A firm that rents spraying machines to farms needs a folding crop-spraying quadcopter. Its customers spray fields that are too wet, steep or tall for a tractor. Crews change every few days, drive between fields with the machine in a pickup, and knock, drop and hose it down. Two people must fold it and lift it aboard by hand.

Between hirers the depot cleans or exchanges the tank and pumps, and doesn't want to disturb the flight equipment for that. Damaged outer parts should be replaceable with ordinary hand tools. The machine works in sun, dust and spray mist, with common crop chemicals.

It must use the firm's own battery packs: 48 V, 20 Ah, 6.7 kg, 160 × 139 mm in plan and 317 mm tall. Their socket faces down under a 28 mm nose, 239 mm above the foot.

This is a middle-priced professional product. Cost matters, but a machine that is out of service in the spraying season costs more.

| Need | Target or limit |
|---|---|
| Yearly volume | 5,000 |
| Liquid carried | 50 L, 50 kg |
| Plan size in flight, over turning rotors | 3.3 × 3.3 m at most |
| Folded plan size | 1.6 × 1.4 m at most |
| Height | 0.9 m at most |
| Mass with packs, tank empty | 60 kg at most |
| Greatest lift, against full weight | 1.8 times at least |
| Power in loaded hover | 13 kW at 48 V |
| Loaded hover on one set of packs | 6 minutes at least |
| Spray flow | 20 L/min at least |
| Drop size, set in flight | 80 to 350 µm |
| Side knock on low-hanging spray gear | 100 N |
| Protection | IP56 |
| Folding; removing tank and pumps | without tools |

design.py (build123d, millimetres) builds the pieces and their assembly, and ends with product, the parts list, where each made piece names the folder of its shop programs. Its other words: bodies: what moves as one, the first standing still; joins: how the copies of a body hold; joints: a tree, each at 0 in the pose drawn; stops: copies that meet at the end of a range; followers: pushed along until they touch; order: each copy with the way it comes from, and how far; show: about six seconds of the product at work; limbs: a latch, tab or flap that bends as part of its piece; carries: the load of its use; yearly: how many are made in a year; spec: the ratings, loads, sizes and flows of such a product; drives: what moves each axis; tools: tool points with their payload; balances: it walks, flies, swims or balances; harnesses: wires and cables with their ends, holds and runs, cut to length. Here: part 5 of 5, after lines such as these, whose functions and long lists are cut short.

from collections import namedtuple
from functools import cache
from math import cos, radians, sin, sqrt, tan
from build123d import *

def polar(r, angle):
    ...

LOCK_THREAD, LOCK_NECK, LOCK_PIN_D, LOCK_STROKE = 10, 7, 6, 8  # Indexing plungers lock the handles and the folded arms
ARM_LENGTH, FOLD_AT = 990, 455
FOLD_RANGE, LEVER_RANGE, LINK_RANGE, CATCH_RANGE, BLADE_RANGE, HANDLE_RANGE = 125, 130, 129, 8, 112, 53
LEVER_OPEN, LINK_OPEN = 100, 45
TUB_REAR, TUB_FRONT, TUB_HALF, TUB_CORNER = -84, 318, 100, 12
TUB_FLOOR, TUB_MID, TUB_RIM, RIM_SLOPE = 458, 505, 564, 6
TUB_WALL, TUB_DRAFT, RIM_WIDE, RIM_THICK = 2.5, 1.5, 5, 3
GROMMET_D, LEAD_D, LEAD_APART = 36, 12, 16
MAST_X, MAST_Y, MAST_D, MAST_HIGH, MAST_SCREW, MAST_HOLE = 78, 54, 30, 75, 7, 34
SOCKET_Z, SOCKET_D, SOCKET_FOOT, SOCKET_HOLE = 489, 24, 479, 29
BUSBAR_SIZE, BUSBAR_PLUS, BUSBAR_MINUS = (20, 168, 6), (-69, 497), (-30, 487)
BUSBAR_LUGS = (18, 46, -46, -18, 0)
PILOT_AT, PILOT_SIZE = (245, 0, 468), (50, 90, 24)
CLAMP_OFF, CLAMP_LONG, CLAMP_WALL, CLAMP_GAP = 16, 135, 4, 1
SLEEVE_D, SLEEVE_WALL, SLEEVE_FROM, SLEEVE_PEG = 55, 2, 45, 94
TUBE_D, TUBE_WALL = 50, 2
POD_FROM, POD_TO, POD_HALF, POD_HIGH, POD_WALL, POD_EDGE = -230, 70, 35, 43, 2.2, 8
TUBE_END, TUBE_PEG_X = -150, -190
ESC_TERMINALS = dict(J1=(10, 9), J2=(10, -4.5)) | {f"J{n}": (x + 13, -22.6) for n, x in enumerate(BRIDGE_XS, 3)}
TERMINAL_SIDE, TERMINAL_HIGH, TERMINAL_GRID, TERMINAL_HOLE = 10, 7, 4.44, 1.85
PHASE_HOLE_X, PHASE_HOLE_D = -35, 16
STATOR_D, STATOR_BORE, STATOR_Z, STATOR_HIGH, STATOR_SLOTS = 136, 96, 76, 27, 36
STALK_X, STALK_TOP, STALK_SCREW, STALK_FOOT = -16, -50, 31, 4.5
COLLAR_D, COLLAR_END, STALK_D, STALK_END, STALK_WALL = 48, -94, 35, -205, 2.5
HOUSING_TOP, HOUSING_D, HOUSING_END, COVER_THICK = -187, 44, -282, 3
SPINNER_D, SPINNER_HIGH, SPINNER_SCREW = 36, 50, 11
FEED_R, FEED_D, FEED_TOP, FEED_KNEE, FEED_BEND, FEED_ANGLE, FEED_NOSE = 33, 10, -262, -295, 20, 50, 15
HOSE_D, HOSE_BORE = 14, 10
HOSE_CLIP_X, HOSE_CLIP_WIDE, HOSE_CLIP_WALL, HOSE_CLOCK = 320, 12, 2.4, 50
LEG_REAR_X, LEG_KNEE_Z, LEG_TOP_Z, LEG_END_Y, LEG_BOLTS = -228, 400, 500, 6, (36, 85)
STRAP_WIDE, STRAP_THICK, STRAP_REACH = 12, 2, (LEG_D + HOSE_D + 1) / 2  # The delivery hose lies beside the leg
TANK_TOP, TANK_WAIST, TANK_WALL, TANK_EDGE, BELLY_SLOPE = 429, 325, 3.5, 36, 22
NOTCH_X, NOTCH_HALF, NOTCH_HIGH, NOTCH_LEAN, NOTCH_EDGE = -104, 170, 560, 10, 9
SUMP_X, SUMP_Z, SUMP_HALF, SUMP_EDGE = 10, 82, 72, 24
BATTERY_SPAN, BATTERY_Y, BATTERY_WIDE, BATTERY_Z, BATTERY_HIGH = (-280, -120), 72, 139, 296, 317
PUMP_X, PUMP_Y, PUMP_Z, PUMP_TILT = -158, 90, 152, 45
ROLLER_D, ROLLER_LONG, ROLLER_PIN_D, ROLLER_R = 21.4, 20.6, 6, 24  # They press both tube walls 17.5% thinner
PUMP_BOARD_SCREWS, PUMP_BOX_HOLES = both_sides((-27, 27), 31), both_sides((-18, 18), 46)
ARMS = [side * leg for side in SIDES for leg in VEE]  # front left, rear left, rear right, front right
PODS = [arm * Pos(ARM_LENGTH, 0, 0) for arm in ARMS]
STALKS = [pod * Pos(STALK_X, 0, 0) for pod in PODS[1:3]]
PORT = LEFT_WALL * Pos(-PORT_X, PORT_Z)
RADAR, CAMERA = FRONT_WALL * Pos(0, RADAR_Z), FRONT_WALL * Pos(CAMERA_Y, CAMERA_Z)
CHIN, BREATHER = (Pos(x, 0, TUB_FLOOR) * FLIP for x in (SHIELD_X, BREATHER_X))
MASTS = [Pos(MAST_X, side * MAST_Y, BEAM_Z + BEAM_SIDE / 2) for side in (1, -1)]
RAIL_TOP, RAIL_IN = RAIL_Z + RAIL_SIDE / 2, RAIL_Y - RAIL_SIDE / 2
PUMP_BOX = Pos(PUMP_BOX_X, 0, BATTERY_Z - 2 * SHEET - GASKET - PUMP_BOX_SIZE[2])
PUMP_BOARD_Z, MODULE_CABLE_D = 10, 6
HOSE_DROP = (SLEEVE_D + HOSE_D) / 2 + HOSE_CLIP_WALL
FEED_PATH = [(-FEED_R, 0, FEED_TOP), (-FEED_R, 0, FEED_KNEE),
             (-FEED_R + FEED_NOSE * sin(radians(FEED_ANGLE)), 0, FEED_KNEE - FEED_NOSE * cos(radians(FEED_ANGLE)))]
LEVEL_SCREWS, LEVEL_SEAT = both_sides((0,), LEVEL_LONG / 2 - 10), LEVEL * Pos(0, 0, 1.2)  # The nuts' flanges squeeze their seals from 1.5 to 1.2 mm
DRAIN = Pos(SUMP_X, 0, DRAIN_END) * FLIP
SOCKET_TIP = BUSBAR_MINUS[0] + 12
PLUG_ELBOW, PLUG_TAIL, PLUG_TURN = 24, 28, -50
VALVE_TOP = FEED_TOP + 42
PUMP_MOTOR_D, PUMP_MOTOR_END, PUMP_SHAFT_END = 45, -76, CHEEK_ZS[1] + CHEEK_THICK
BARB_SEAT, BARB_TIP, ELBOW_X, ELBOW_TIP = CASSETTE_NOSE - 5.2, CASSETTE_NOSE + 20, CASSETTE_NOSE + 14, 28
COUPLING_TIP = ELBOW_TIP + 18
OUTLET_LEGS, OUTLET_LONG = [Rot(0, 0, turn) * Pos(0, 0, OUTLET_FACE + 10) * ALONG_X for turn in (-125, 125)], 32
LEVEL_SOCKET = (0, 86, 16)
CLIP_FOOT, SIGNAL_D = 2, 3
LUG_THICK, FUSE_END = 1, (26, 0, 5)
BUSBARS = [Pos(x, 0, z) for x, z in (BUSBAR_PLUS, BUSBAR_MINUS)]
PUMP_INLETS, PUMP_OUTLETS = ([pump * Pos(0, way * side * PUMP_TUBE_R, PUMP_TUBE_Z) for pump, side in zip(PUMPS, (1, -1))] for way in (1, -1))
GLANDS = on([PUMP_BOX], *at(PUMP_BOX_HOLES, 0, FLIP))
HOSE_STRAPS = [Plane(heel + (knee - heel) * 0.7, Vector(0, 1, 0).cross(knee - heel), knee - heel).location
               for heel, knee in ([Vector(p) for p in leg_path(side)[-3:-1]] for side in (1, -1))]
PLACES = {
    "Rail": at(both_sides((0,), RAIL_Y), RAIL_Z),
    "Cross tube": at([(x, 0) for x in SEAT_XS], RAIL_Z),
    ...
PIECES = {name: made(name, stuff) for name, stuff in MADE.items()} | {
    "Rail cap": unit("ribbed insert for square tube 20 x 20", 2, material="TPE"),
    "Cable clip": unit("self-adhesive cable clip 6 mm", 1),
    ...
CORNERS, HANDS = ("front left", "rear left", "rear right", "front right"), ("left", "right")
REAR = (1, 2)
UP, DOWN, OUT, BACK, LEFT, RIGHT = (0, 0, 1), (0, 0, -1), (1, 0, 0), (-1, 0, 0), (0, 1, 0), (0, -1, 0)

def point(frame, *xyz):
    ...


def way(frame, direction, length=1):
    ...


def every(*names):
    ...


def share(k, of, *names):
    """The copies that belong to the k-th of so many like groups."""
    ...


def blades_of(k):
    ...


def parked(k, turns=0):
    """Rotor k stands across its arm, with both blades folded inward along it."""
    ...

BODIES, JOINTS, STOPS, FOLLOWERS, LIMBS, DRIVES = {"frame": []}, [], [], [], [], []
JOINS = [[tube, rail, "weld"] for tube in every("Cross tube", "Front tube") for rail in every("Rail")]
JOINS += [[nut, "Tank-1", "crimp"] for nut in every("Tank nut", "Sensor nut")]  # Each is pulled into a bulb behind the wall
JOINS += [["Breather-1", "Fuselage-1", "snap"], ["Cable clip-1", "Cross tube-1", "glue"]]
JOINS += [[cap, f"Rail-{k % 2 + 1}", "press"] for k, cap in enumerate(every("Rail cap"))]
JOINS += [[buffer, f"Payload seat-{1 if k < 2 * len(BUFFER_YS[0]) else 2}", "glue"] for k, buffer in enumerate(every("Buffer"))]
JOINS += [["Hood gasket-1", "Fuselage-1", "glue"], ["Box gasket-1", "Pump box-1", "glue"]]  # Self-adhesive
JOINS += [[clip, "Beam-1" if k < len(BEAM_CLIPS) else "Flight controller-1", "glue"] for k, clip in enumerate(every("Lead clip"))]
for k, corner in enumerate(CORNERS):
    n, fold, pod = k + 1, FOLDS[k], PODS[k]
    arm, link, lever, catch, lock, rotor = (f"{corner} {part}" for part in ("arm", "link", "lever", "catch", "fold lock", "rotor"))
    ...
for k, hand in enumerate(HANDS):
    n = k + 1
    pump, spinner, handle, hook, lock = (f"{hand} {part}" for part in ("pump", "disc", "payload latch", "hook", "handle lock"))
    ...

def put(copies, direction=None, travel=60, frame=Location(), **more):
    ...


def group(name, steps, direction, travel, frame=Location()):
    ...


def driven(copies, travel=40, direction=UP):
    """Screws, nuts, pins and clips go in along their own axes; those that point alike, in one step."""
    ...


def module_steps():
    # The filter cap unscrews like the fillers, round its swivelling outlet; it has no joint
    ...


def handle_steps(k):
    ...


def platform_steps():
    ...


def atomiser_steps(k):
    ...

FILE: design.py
def arm_steps(k):
    def these(*names):
        return share(k, 4, *names)
    corner, frame = CORNERS[k], PODS[k]
    lower, upper = zip(these("Bearing outer ring"), these("Bearing inner ring"))
    bell = [put(these("Motor bell")), put(these("Motor shaft"), UP, 100, frame), put(these("Flux ring"), DOWN, 80, frame),
            put(these("Magnet ring"), DOWN, 80, frame)]
    motor = [put(these("Motor base")), put(list(lower), UP, 70, frame), put(these("Bearing spacer", "Inner spacer"), UP, 70, frame),
             put(list(upper), UP, 70, frame), *driven(these("Circlip", "Stator")), *group(f"{corner} bell", bell, UP, 80, frame),
              put(these("Retainer"), DOWN, 20, frame),
             *driven(these("Retainer screw")), put(these("Motor mount"), DOWN, 40, frame), *driven(these("Motor screw"), 60),
             put(these("Phase bush"), DOWN, 60, frame)]
    case = [put(these("ESC case")), put(these("Stalk bush"), UP, 60, frame), *driven(these("Gap pad"), 60),
            *group(f"{corner} ESC", [put(these("ESC board")), *driven(these("ESC terminal"))], UP, 60, frame),
            *driven(these("ESC screw", "Terminal screw", "Pod gasket"), 60)]
    bushes, links = these("Hinge bush"), these("Latch link")
    tube = [put(these("Hinge socket")), put(bushes[0], UP, 20, frame), put(bushes[1], DOWN, 20, frame), put(these("Arm tube"), OUT, 90, frame),
            put(these("Hinge liner")[1], BACK, 30, frame), put(these("Cam shoe"), RIGHT, 30, frame),
            *driven(these("Shoe pin", "Safety catch", "Catch screw", "Tube screw", "Tube seal", "Tube bung"))]
    steps = [*group(f"{corner} tube", tube, OUT, 40, frame), *driven(these("Hinge pin"), 80), *driven(these("Hinge clip"), 20, BACK),
             put(these("Latch lever"), path=[way(frame, OUT, 25), way(frame, RIGHT, 30)]), put(links, RIGHT, 30, frame),
             *driven(these("Latch pin")), *driven(these("Latch clip"), 20, BACK),
             *group(f"{corner} case", case, DOWN, 60, frame), *group(f"{corner} motor", motor, UP, 60, frame),
             *driven(these("Pod screw", "Guard", "Guard screw"), 50),
             put(f"Stalk-{k}" if k in REAR else f"Link antenna-{k // 3 + 1}", DOWN, 40, frame), *driven(these("Foot screw"), 180)]
    return steps + (atomiser_steps(k - 1) if k in REAR else [])


def propeller_steps(k):
    frame, plates, washers = PODS[k], share(k, 4, "Blade plate"), share(k, 4, "Blade washer")
    stack = [put(plates[0]), *[put(layer, UP, 30, frame) for layer in (f"Blade spacer-{k + 1}", washers[::2], blades_of(k), washers[1::2], plates[1])],
             *driven(share(k, 4, "Blade bolt", "Blade nut"), 45)]
    return group(f"{CORNERS[k]} propeller", stack, UP, 40, frame) + driven(share(k, 4, "Propeller screw"))


ORDER = module_steps() + group("platform", platform_steps() + [step for k in range(4) for step in arm_steps(k)], UP, 150)
ORDER += [*handle_steps(0), *handle_steps(1), *driven(every("Payload plug"), 15), put("Hood gasket-1", UP, 150), put("Hood-1", UP, 150),
          *driven(every("Hood screw")),
          put(every("Mast bush"), UP, 100)]
ORDER += [step for k in range(4) for step in propeller_steps(k)] + [put(every("Battery"), UP, 330)]


# ======================================================================== Wiring and hoses
# 48 V: two packs in parallel feed the busbars through their sockets: 270 A in loaded hover, which one socket bears alone; 770 A for seconds.
#   Each pack has its switch, fuse and reverse-current stop. Switched on, it gives 2 A at most, which fills the ESCs' capacitors
#     and starts the flight controller; its main path stays off until that finds both packs on their data pins.
#   Each rotor: busbars > AWG8 pair, 65 A (190 A for seconds) > ESC board > three 10 mm2 phases, 74 A (157 A); ring lugs at every terminal.
#     No brake or encoder: the ESC finds the rotor from the three phase currents.
#     These leads lie behind the packs' fuses alone, since no rotor may drop out in flight.
#   Each atomiser: 3.5 A fuse on the rear ESC board > sealed plug on its motor: 48 V, 2.7 A, speed command and tacho. On the front boards this outlet stays empty.
#   Hub board: 10 A fuse on the plus busbar > AWG16 pair, 5 A.
#   Payload: 5 A fuse on the hub board > M12 socket > one cable > pump board > 3 A fuse for each pump (1.9 A, command and Hall pulses).
# 12 V from the hub board's two converters: either feeds the flight controller (1 A, with the camera); the second also feeds the radars, each by its fuse.
# 12 V, 0.5 A, and 3.3 V on each ESC and on the pump board: gate drivers, controller, level sensor.
# The flight controller has three isolated CAN ports: one for the ESCs, one for radars and packs, one for the pump board.
# Each ESC also gets a throttle pulse of its own. The motors stop by command; the packs' switches cut all.
# Leads are bedded in non-setting sealant where they pass a grommet, bung or bush; so are the arm clamps' flanges and the motors' screws
GRIP_Y = TUB_HALF - TUB_WALL


def socket(board, ref):
    return {"board": board, "ref": ref}


def end(copy, by, frame, spot, direction, **more):
    return {"on": copy, "by": by, "at": point(frame, *spot), "out": way(frame, direction), **more}


def hold(frame, spot, direction, **how):
    return {**how, "at": point(frame, *spot), "along": way(frame, direction)}


def lead_clip(k, direction=BACK):
    return hold(PLACES["Lead clip"][k], (0, 0, CLIP_FOOT + SIGNAL_D / 2), direction, by=f"Lead clip-{k + 1}")


def lug(bar, k, direction):
    return end(share(bar, 2, "Lug screw")[k], "ring M5", BUSBARS[bar], (0, BUSBAR_LUGS[k], BUSBAR_SIZE[2]), direction, row=UP)


def pilot_port(by, x, y, **more):
    return end("Flight controller-1", by, Pos(PILOT_AT), (x, y, PILOT_SIZE[2]), UP, row=LEFT, **more)


def wires(a, b, size, *cores, first=1):
    return [[net, f"{a}.{n}", f"{b}.{n}", f"{size} {colour}", amps] for n, (net, colour, amps) in enumerate(cores, first)]


def supply(net, amps):
    return (net, "red", amps), ("GND", "black", amps)


def coax(a, b):
    return {"kind": "RG178 coax", "d": 1.8, "from": a, "to": b}


def can(bus="CAN"):
    return (f"{bus}_H", "yellow", 0.05), (f"{bus}_L", "green", 0.05)


def esc_lug(k, j, heading):
    """A ring lug on the j-th terminal of an ESC board."""
    place = PLACES["ESC terminal"][len(ESC_TERMINALS) * k + j]
    return end(share(k, 4, "Terminal screw")[j], "ring M5", place, (0, 0, TERMINAL_HIGH), (*polar(1, heading), 0), row=way(place, UP))


def arm_harness(k):
    n, side, fore, esc = k + 1, 1 if k < 2 else -1, -1 if k in REAR else 1, f"ESC board-{k + 1}"
    harness = {
        "name": f"{CORNERS[k].capitalize()} arm", "after": f"@{CORNERS[k]} case",
        "ends": {"plus": lug(0, k, OUT), "minus": lug(1, k, (0.6, 0.8 * side, 0) if k in REAR else (0.9, 0.45 * side, 0)),
                 "hub": socket("Hub board-1", f"J{k + 3}") | {"fitted_in_place": True, "keyed": "numbered like its arm"},
                 "esc_plus": esc_lug(k, 0, 180), "esc_minus": esc_lug(k, 1, 180), "esc": socket(esc, "J6") | {"keyed": "its lead reaches no other socket"}},
        "holds": {"wall": hold(Location(), (fore * LEAD_APART / 2, side * GRIP_Y, TUB_MID), (0, side, 0), by=f"Wall grommet-{k // 2 + 1}"),
                  "bung": hold(PODS[k], (TUBE_END - 1, 0, 0), OUT, by=f"Tube bung-{n}"), "beam": lead_clip(k)},
        "runs": [["plus", 100 + 20 * fore, "wall"], ["minus", 69 + 19 * fore, "wall"],
                 {"via": ["hub", 95, "beam", 100 - 10 * fore, "wall"], "cover": "twisted"},
                 {"via": ["wall", ARM_LEAD, *[point(ARMS[k], x, 0, 0) for x in (SLEEVE_FROM, CLAMP_LONG, FOLD_AT)], "bung"], "cover": "braid"},
                 ["bung", 112, "esc_plus"], ["bung", 112, "esc_minus"], {"via": ["bung", 40, "esc"], "cover": "twisted"}],
        "wires": [["+48V", "plus.1", "esc_plus.1", "AWG8 red silicone", 65], ["GND", "minus.1", "esc_minus.1", "AWG8 black silicone", 65],
                  *wires("hub", "esc", "AWG26 PTFE", *can(), (f"THROTTLE{n}>THROTTLE", "white", 0.01), ("GND>THROTTLE_RETURN", "black", 0.01))]}
    if k not in REAR:
        harness["ends"] |= {"radio": pilot_port("SMA", 12, side * 32, fitted_in_place=True),
                            "aerial": end(f"Link antenna-{k // 3 + 1}", "lead", PODS[k], (STALK_X, 0, STALK_TOP), UP)}
        harness["runs"] += [["radio", 230, [150, side * 40, TUB_MID + 30], "beam"], ["bung", 180, point(PODS[k], -70, 22, 0), "aerial"]]
        harness["cables"] = [coax("radio", "aerial")]
    return harness


def phase_harness(k):
    """The leads lie in a coil: drawn out, they let the motor's half of the pod lie beside the ESC while their screws are driven."""
    pod = PODS[k]
    coils = {"U": (20, 150, [(-70, -14, -8), (-88, -12, 16), (-92, 16, 14), (-62, 12, 4)]),
             "V": (20, 150, [(-40, -14, -6), (0, -18, -2), (14, 2, 2), (-12, 14, 4)]),
             "W": (0, 150, [(0, -22, -20), (26, -10, -12), (10, 4, -10), (-24, 0, -4)])}
    return {"name": f"{CORNERS[k].capitalize()} phases", "after": f"@{CORNERS[k]} motor",
            "ends": {"stator": end(f"Stator-{k + 1}", "lead", pod, (PHASE_HOLE_X, 0, STATOR_Z), DOWN)}
            | {phase: esc_lug(k, j, coils[phase][0]) | {"after": f"@{CORNERS[k]} case"} for j, phase in enumerate(coils, 2)},
            "holds": {"fork": hold(pod, (PHASE_HOLE_X, 0, POD_HIGH - 12), DOWN)},
            "runs": [["stator", 46, "fork"], *[[phase, length, *[point(pod, *spot) for spot in spots], "fork"] for phase, (_, length, spots) in coils.items()]],
            "wires": [[phase, f"stator.{n}", f"{phase}.1", "10 mm2 black silicone", 74] for n, phase in enumerate(coils, 1)]}


def atomiser_harness(k):
    """Its slack lies coiled in the stalk, so that the motor is plugged in below the housing."""
    frame = STALKS[k]
    coil = [point(frame, *polar(10, 120 * j), STALK_END + 15 * j) for j in range(1, 10)]
    return {"name": f"{HANDS[k].capitalize()} atomiser", "after": f"@rear {HANDS[k]} case",
            "ends": {"esc": socket(f"ESC board-{k + 2}", "J7") | {"fitted_in_place": True, "keyed": "its lead reaches no other socket"},
                     "motor": end(f"Atomiser motor-{k + 1}", "Deutsch 4", frame, (0, 0, HOUSING_END + SPINNER_HIGH), UP, row=way(frame, LEFT))},
            "runs": [{"via": ["motor", 300, *coil, point(frame, 0, 0, -24), point(frame, 8, 3, -4), "esc"], "cover": "twisted"}],
            "wires": wires("esc", "motor", "AWG22 silicone", *supply("DISC_48V", 2.7), ("DISC_PWM", "white", 0.01), ("DISC_SPEED", "blue", 0.01))}


def bay_harness(name, a, b, via, after="Flight controller-1", **content):
    return {"name": name, "after": after, "ends": {"a": a, "b": b},
            "runs": [{"via": ["a", *via, "b"], **({"cover": "twisted"} if "wires" in content else {})}], **content}


def bay_harnesses():
    def hub(ref):
        return socket("Hub board-1", ref) | {"keyed": "like sockets carry like voltages and signals"}

    def sensor(rail, amps):
        return wires("a", "b", "AWG26", *supply(rail, amps), *can("SENSOR_CAN"))
    commands = wires("a", "b", "AWG26", *can(), *[(f"THROTTLE{n}", "white", 0.01) for n in range(1, 5)], ("GND", "black", 0.04),
                     ("PACK_VOLTS", "orange", 0.01), *can("PAYLOAD_CAN"))
    camera = wires("a", "b", "AWG26", *supply("+12V", 0.17), ("VIDEO_P", "white", 0.01), ("VIDEO_N", "blue", 0.01))
    harnesses = [
        {"name": "Hub supply", "after": "Flight controller-1",
         "ends": {"plus": end("Hub fuse-1", "lead", PLACES["Hub fuse"][0], FUSE_END, OUT), "minus": lug(1, 4, OUT), "hub": hub("J1")},
         "holds": {"fork": hold(Location(), (40, 0, TUB_MID - 5), OUT)},
         "runs": [["plus", 92, "fork"], ["minus", 68, "fork"], {"via": ["fork", 95, "hub"], "cover": "twisted"}],
         "wires": [["+48V", "plus.1", "hub.1", "AWG16 red silicone", 5], ["GND", "minus.1", "hub.2", "AWG16 black silicone", 5]]},
        bay_harness("Flight controller", hub("J9"), pilot_port("JST GH 4", -15, 0), [70], wires=sensor("PILOT_12V", 1)),
        bay_harness("Commands", hub("J12"), pilot_port("JST GH 10", -2, 0), [125, [205, 0, TUB_MID + 22]], wires=commands),
        bay_harness("Obstacle radar", hub("J10"), end("Radar-1", "lead", RADAR, (0, 0, 0), DOWN), [72, "clip", 87], holds={"clip": lead_clip(6, OUT)},
                    wires=sensor("RADAR_12V", 0.7)),
        bay_harness("Terrain radar", hub("J11"), end("Terrain radar-1", "lead", CHIN, (0, 0, 0), DOWN), [72, "clip", 77],
                    holds={"clip": lead_clip(7, OUT)}, wires=sensor("TERRAIN_12V", 0.17)),
        bay_harness("Camera", pilot_port("JST GH 5", 15, -10), end("Camera-1", "lead", CAMERA, (0, 0, 0), DOWN), [95], wires=camera),
        bay_harness("Payload socket", hub("J2"), end("Payload socket-1", "lead", PORT, (0, 0, -11), DOWN), [115],
                    wires=wires("a", "b", "AWG20", *supply("PAYLOAD_48V", 4), *can("PAYLOAD_CAN")))]
    for k, side in enumerate((1, -1)):
        hand = HANDS[k].capitalize()
        pack = end(f"Battery socket-{k + 1}", "lead", Location(), (SOCKET_TIP, side * BATTERY_Y, SOCKET_FOOT + 4), OUT)
        aerial = end(f"RTK antenna-{k + 1}", "lead", MASTS[k], (0, 0, MAST_HIGH - 10), DOWN)
        harnesses += [bay_harness(f"{hand} battery data", hub(f"J{k + 7}"), pack, [95, "clip", 120], holds={"clip": lead_clip(4 + k)},
                                  wires=wires("a", "b", "AWG24", *can("SENSOR_CAN"))),
                      bay_harness(f"{hand} RTK lead", pilot_port("SMA", -12, side * 32), aerial,
                                  [265, point(MASTS[k], 40, 0, -28), point(MASTS[k], 2, 0, -8)], "Mast screw-1", cables=[coax("a", "b")])]
    return harnesses


def module_harness(name, k, ref, far, runs, cores, after, holds=None, mm2=0.34, kind="cable"):
    """A cable that enters the pump box through gland k and is stripped inside."""
    mouth = (*PUMP_BOX_HOLES[k], PUMP_BOARD_Z + 8)
    return {"name": name, "after": after,
            "ends": {"far": far, "strip": {"by": "strip", "at": point(PUMP_BOX, *mouth), "along": UP},
                     "board": socket("Pump board-1", ref) | {"fitted_in_place": True, "after": "Pump board screw-1"}},
            "holds": {"gland": hold(GLANDS[k], (0, 0, 10), DOWN, by=f"Gland-{k + 1}")} | (holds or {}),
            "runs": [*runs, ["gland", 28, "strip"], ["strip", 38, "board"]],
            "cables": [{"kind": f"{len(cores)}x{mm2} {kind}", "d": MODULE_CABLE_D, "from": "far", "to": "strip",
                        "cores": [[net, str(n), str(n), colour, amps] for n, (net, colour, amps) in enumerate(cores, 1)]}],
            "wires": wires("strip", "board", f"{mm2} mm2", *cores)}


def module_harnesses():
    plug = end("Payload socket-1", "M12 4", PLACES["Payload plug"][0], (PLUG_TAIL, 0, PLUG_ELBOW), OUT, drawn="Payload plug-1")
    clip = hold(PLACES["Cable clip"][0], (0, 0, CLIP_FOOT + MODULE_CABLE_D / 2), BACK, by="Cable clip-1")
    # A spiral wrap guards the payload cable where it passes the pump bracket's edge
    holds = {"clip": clip, "wrap_from": hold(Location(), (NOTCH_X - 4, 115, 232), (-0.1, -0.5, -0.9)),
             "wrap_to": hold(Location(), (NOTCH_X - 24, 74, 186), (-0.6, -0.8, -0.1))}
    down = [["far", 180, [0, 128, RAIL_TOP], "clip", 260, [NOTCH_X - 8, 150, TANK_TOP - 10], [NOTCH_X - 6, 135, 290], "wrap_from"],
            {"via": ["wrap_from", 70, [NOTCH_X - 10, 92, 196], "wrap_to"], "cover": "spiral"}, ["wrap_to", 70, [NOTCH_X - 42, 52, 194], "gland"]]
    level = end("Level sensor-1", "M8 3", LEVEL_SEAT, LEVEL_SOCKET, LEFT)
    harnesses = [module_harness("Payload cable", 2, "J1", plug, down, (*supply("+48V", 3.9), *can()), "Payload plug-1", holds, 0.5,
                                "twisted-pair cable"),
                 module_harness("Level sensor", 3, "J4", level, [["far", 150, "gland"]], (*supply("+12V", 0.02), ("LEVEL", "white", 0.01)), "@pumps")]
    for k, side in enumerate((1, -1)):
        n = k + 1
        motor = end(f"Pump motor-{n}", "lead", Location(), (PUMP_X, side * 46, PUMP_Z + PUMP_MOTOR_D / 2), UP)
        cores = (*supply(f"PUMP{n}_48V", 1.9), (f"PUMP{n}_PWM", "white", 0.01), (f"PUMP{n}_HALL", "blue", 0.01))
        harnesses.append(module_harness(f"{HANDS[k].capitalize()} pump", k, f"J{k + 2}", motor, [["far", 70, "gland"]], cores, f"Pump cassette-{n}"))
    return harnesses


def hoses(k):
    """Each end is held by its fitting's union nut."""
    def hose(name, a, b, via, after, holds):
        return {"name": f"{HANDS[k].capitalize()} {name} hose", "after": after, "ends": {"a": a, "b": b}, "holds": holds, "runs": [["a", *via, "b"]],
                "cables": [{"kind": f"black PVC hose {HOSE_D}x{HOSE_BORE}", "d": HOSE_D, "from": "a", "to": "b"}]}
    n, side, arm, pod = k + 1, (1, -1)[k], ARMS[k + 1] * Rot(HOSE_CLOCK, 0, 0), PODS[k + 1]
    ties = {"leg": hold(HOSE_STRAPS[k], (STRAP_REACH, 0, 0), UP, by=f"Hose strap-{n}"),
            "sleeve": hold(arm, (HOSE_CLIP_X, 0, -HOSE_DROP), OUT, by=f"Hose clip-{n}"),
            "tube": hold(arm, (FOLD_AT + 170, 0, -(TUBE_D + HOSE_D + 1) / 2), OUT, tie=f"Arm tube-{n + 1}"),
            "stalk": hold(STALKS[k], (*polar((STALK_D + HOSE_D + 1) / 2, 140), -132), DOWN, tie=f"Stalk-{n}")}
    climb = [268, [PUMP_X, side * 210, PUMP_Z - 10], "leg", (270, 300)[k], [LEG_REAR_X + 8, side * 245, TANK_TOP - 10], "sleeve", 330,
             point(arm, FOLD_AT, -12, -59),
             "tube", 435, point(pod, POD_FROM, POD_HALF + 8, -23), point(pod, -100, POD_HALF + 8, -23), point(pod, -42, POD_HALF, -62), "stalk", 94]
    return [hose("suction", end("Tank outlet-1", "fitting", DRAIN * OUTLET_LEGS[k], (0, 0, OUTLET_LONG), UP),
                 end(f"Pump inlet-{n}", "fitting", PUMP_INLETS[k], (BARB_TIP, 0, 0), OUT), [168], "@pumps", {}),
            hose("delivery", end(f"Hose coupling-{n}", "fitting", PUMP_OUTLETS[k], (ELBOW_X, 0, COUPLING_TIP), UP),
                 end(f"Check valve-{n}", "fitting", STALKS[k], (-FEED_R, 0, VALVE_TOP), UP), climb, "Payload plug-1", ties)]


ARM_LEAD = 925
HARNESSES = [*map(arm_harness, range(4)), *map(phase_harness, range(4)), *map(atomiser_harness, range(2)), *bay_harnesses(), *module_harnesses(),
             *hoses(0), *hoses(1)]

# ======================================================================== The product
def running(turns, spraying):
    rotors = {f"{corner} rotor": 360 * turns * (-1) ** k for k, corner in enumerate(CORNERS)}
    rollers = {f"{hand} pump roller {n}": round(-side * 360 * spraying * (2 * ROLLER_R / ROLLER_D + 1))
               for hand, side in zip(HANDS, (1, -1)) for n in (1, 2, 3)}
    return rotors | rollers | {"left pump": 360 * spraying, "right pump": -360 * spraying, "left disc": -1440 * spraying, "right disc": -1440 * spraying}


def all_four(part, value):
    return {f"{corner} {part}": value for corner in CORNERS}


SHOW = [{"move": running(1, 0), "seconds": 1}, {"move": running(6, 3), "seconds": 2.5, "steady": True},
        {"move": {joint: angle for k in range(4) for joint, angle in parked(k, 6).items()}, "seconds": 1}]
SHOW += [{"move": all_four(part, value), "seconds": seconds} for part, value, seconds in (
    ("catch", CATCH_RANGE, 0.15), ("lever", LEVER_OPEN, 0.3), ("link", LINK_OPEN, 0.25), ("fold lock", LOCK_STROKE, 0.1),
    ("fold", FOLD_RANGE, 1.3), ("fold lock", 0, 0.1))]

# The liquid's way: through the strainer to the outlet, and down a feed pipe onto the disc
FLOWS = [{"of": "water", "bar": bar, "in": start, "out": mouth, "bore": 7} for bar, start, mouth in (
    (0.04, [SUMP_X, 0, SUMP_Z + 45], point(DRAIN * OUTLET_LEGS[0], 0, 0, OUTLET_LONG - 2)),
    (0.5, point(STALKS[0], -FEED_R, 0, VALVE_TOP - 2), point(STALKS[0], *(Vector(FEED_PATH[2]) * 0.9 + Vector(FEED_PATH[1]) * 0.1))))]

product = {
    "name": "Folding 50 L crop-spraying quadcopter",
    "yearly": 5000,
    "pieces": PIECES,
    "bodies": BODIES,
    "joins": JOINS,
    "joints": JOINTS,
    "stops": STOPS,
    "followers": FOLLOWERS,
    "limbs": LIMBS,
    "drives": DRIVES,
    "tools": [{"on": "Tank-1", "at": [SUMP_X, 0, TANK_WAIST], "payload_kg": 50}],
    "balances": True,
    "carries": [{"on": ["Tank-1"], "newtons": 490}],
    "harnesses": HARNESSES,
    "order": ORDER,
    "show": SHOW,
    "spec": {"grams": 46000, "volts": 48, "watts": 13000, "ip": 56, "flows": FLOWS},
}
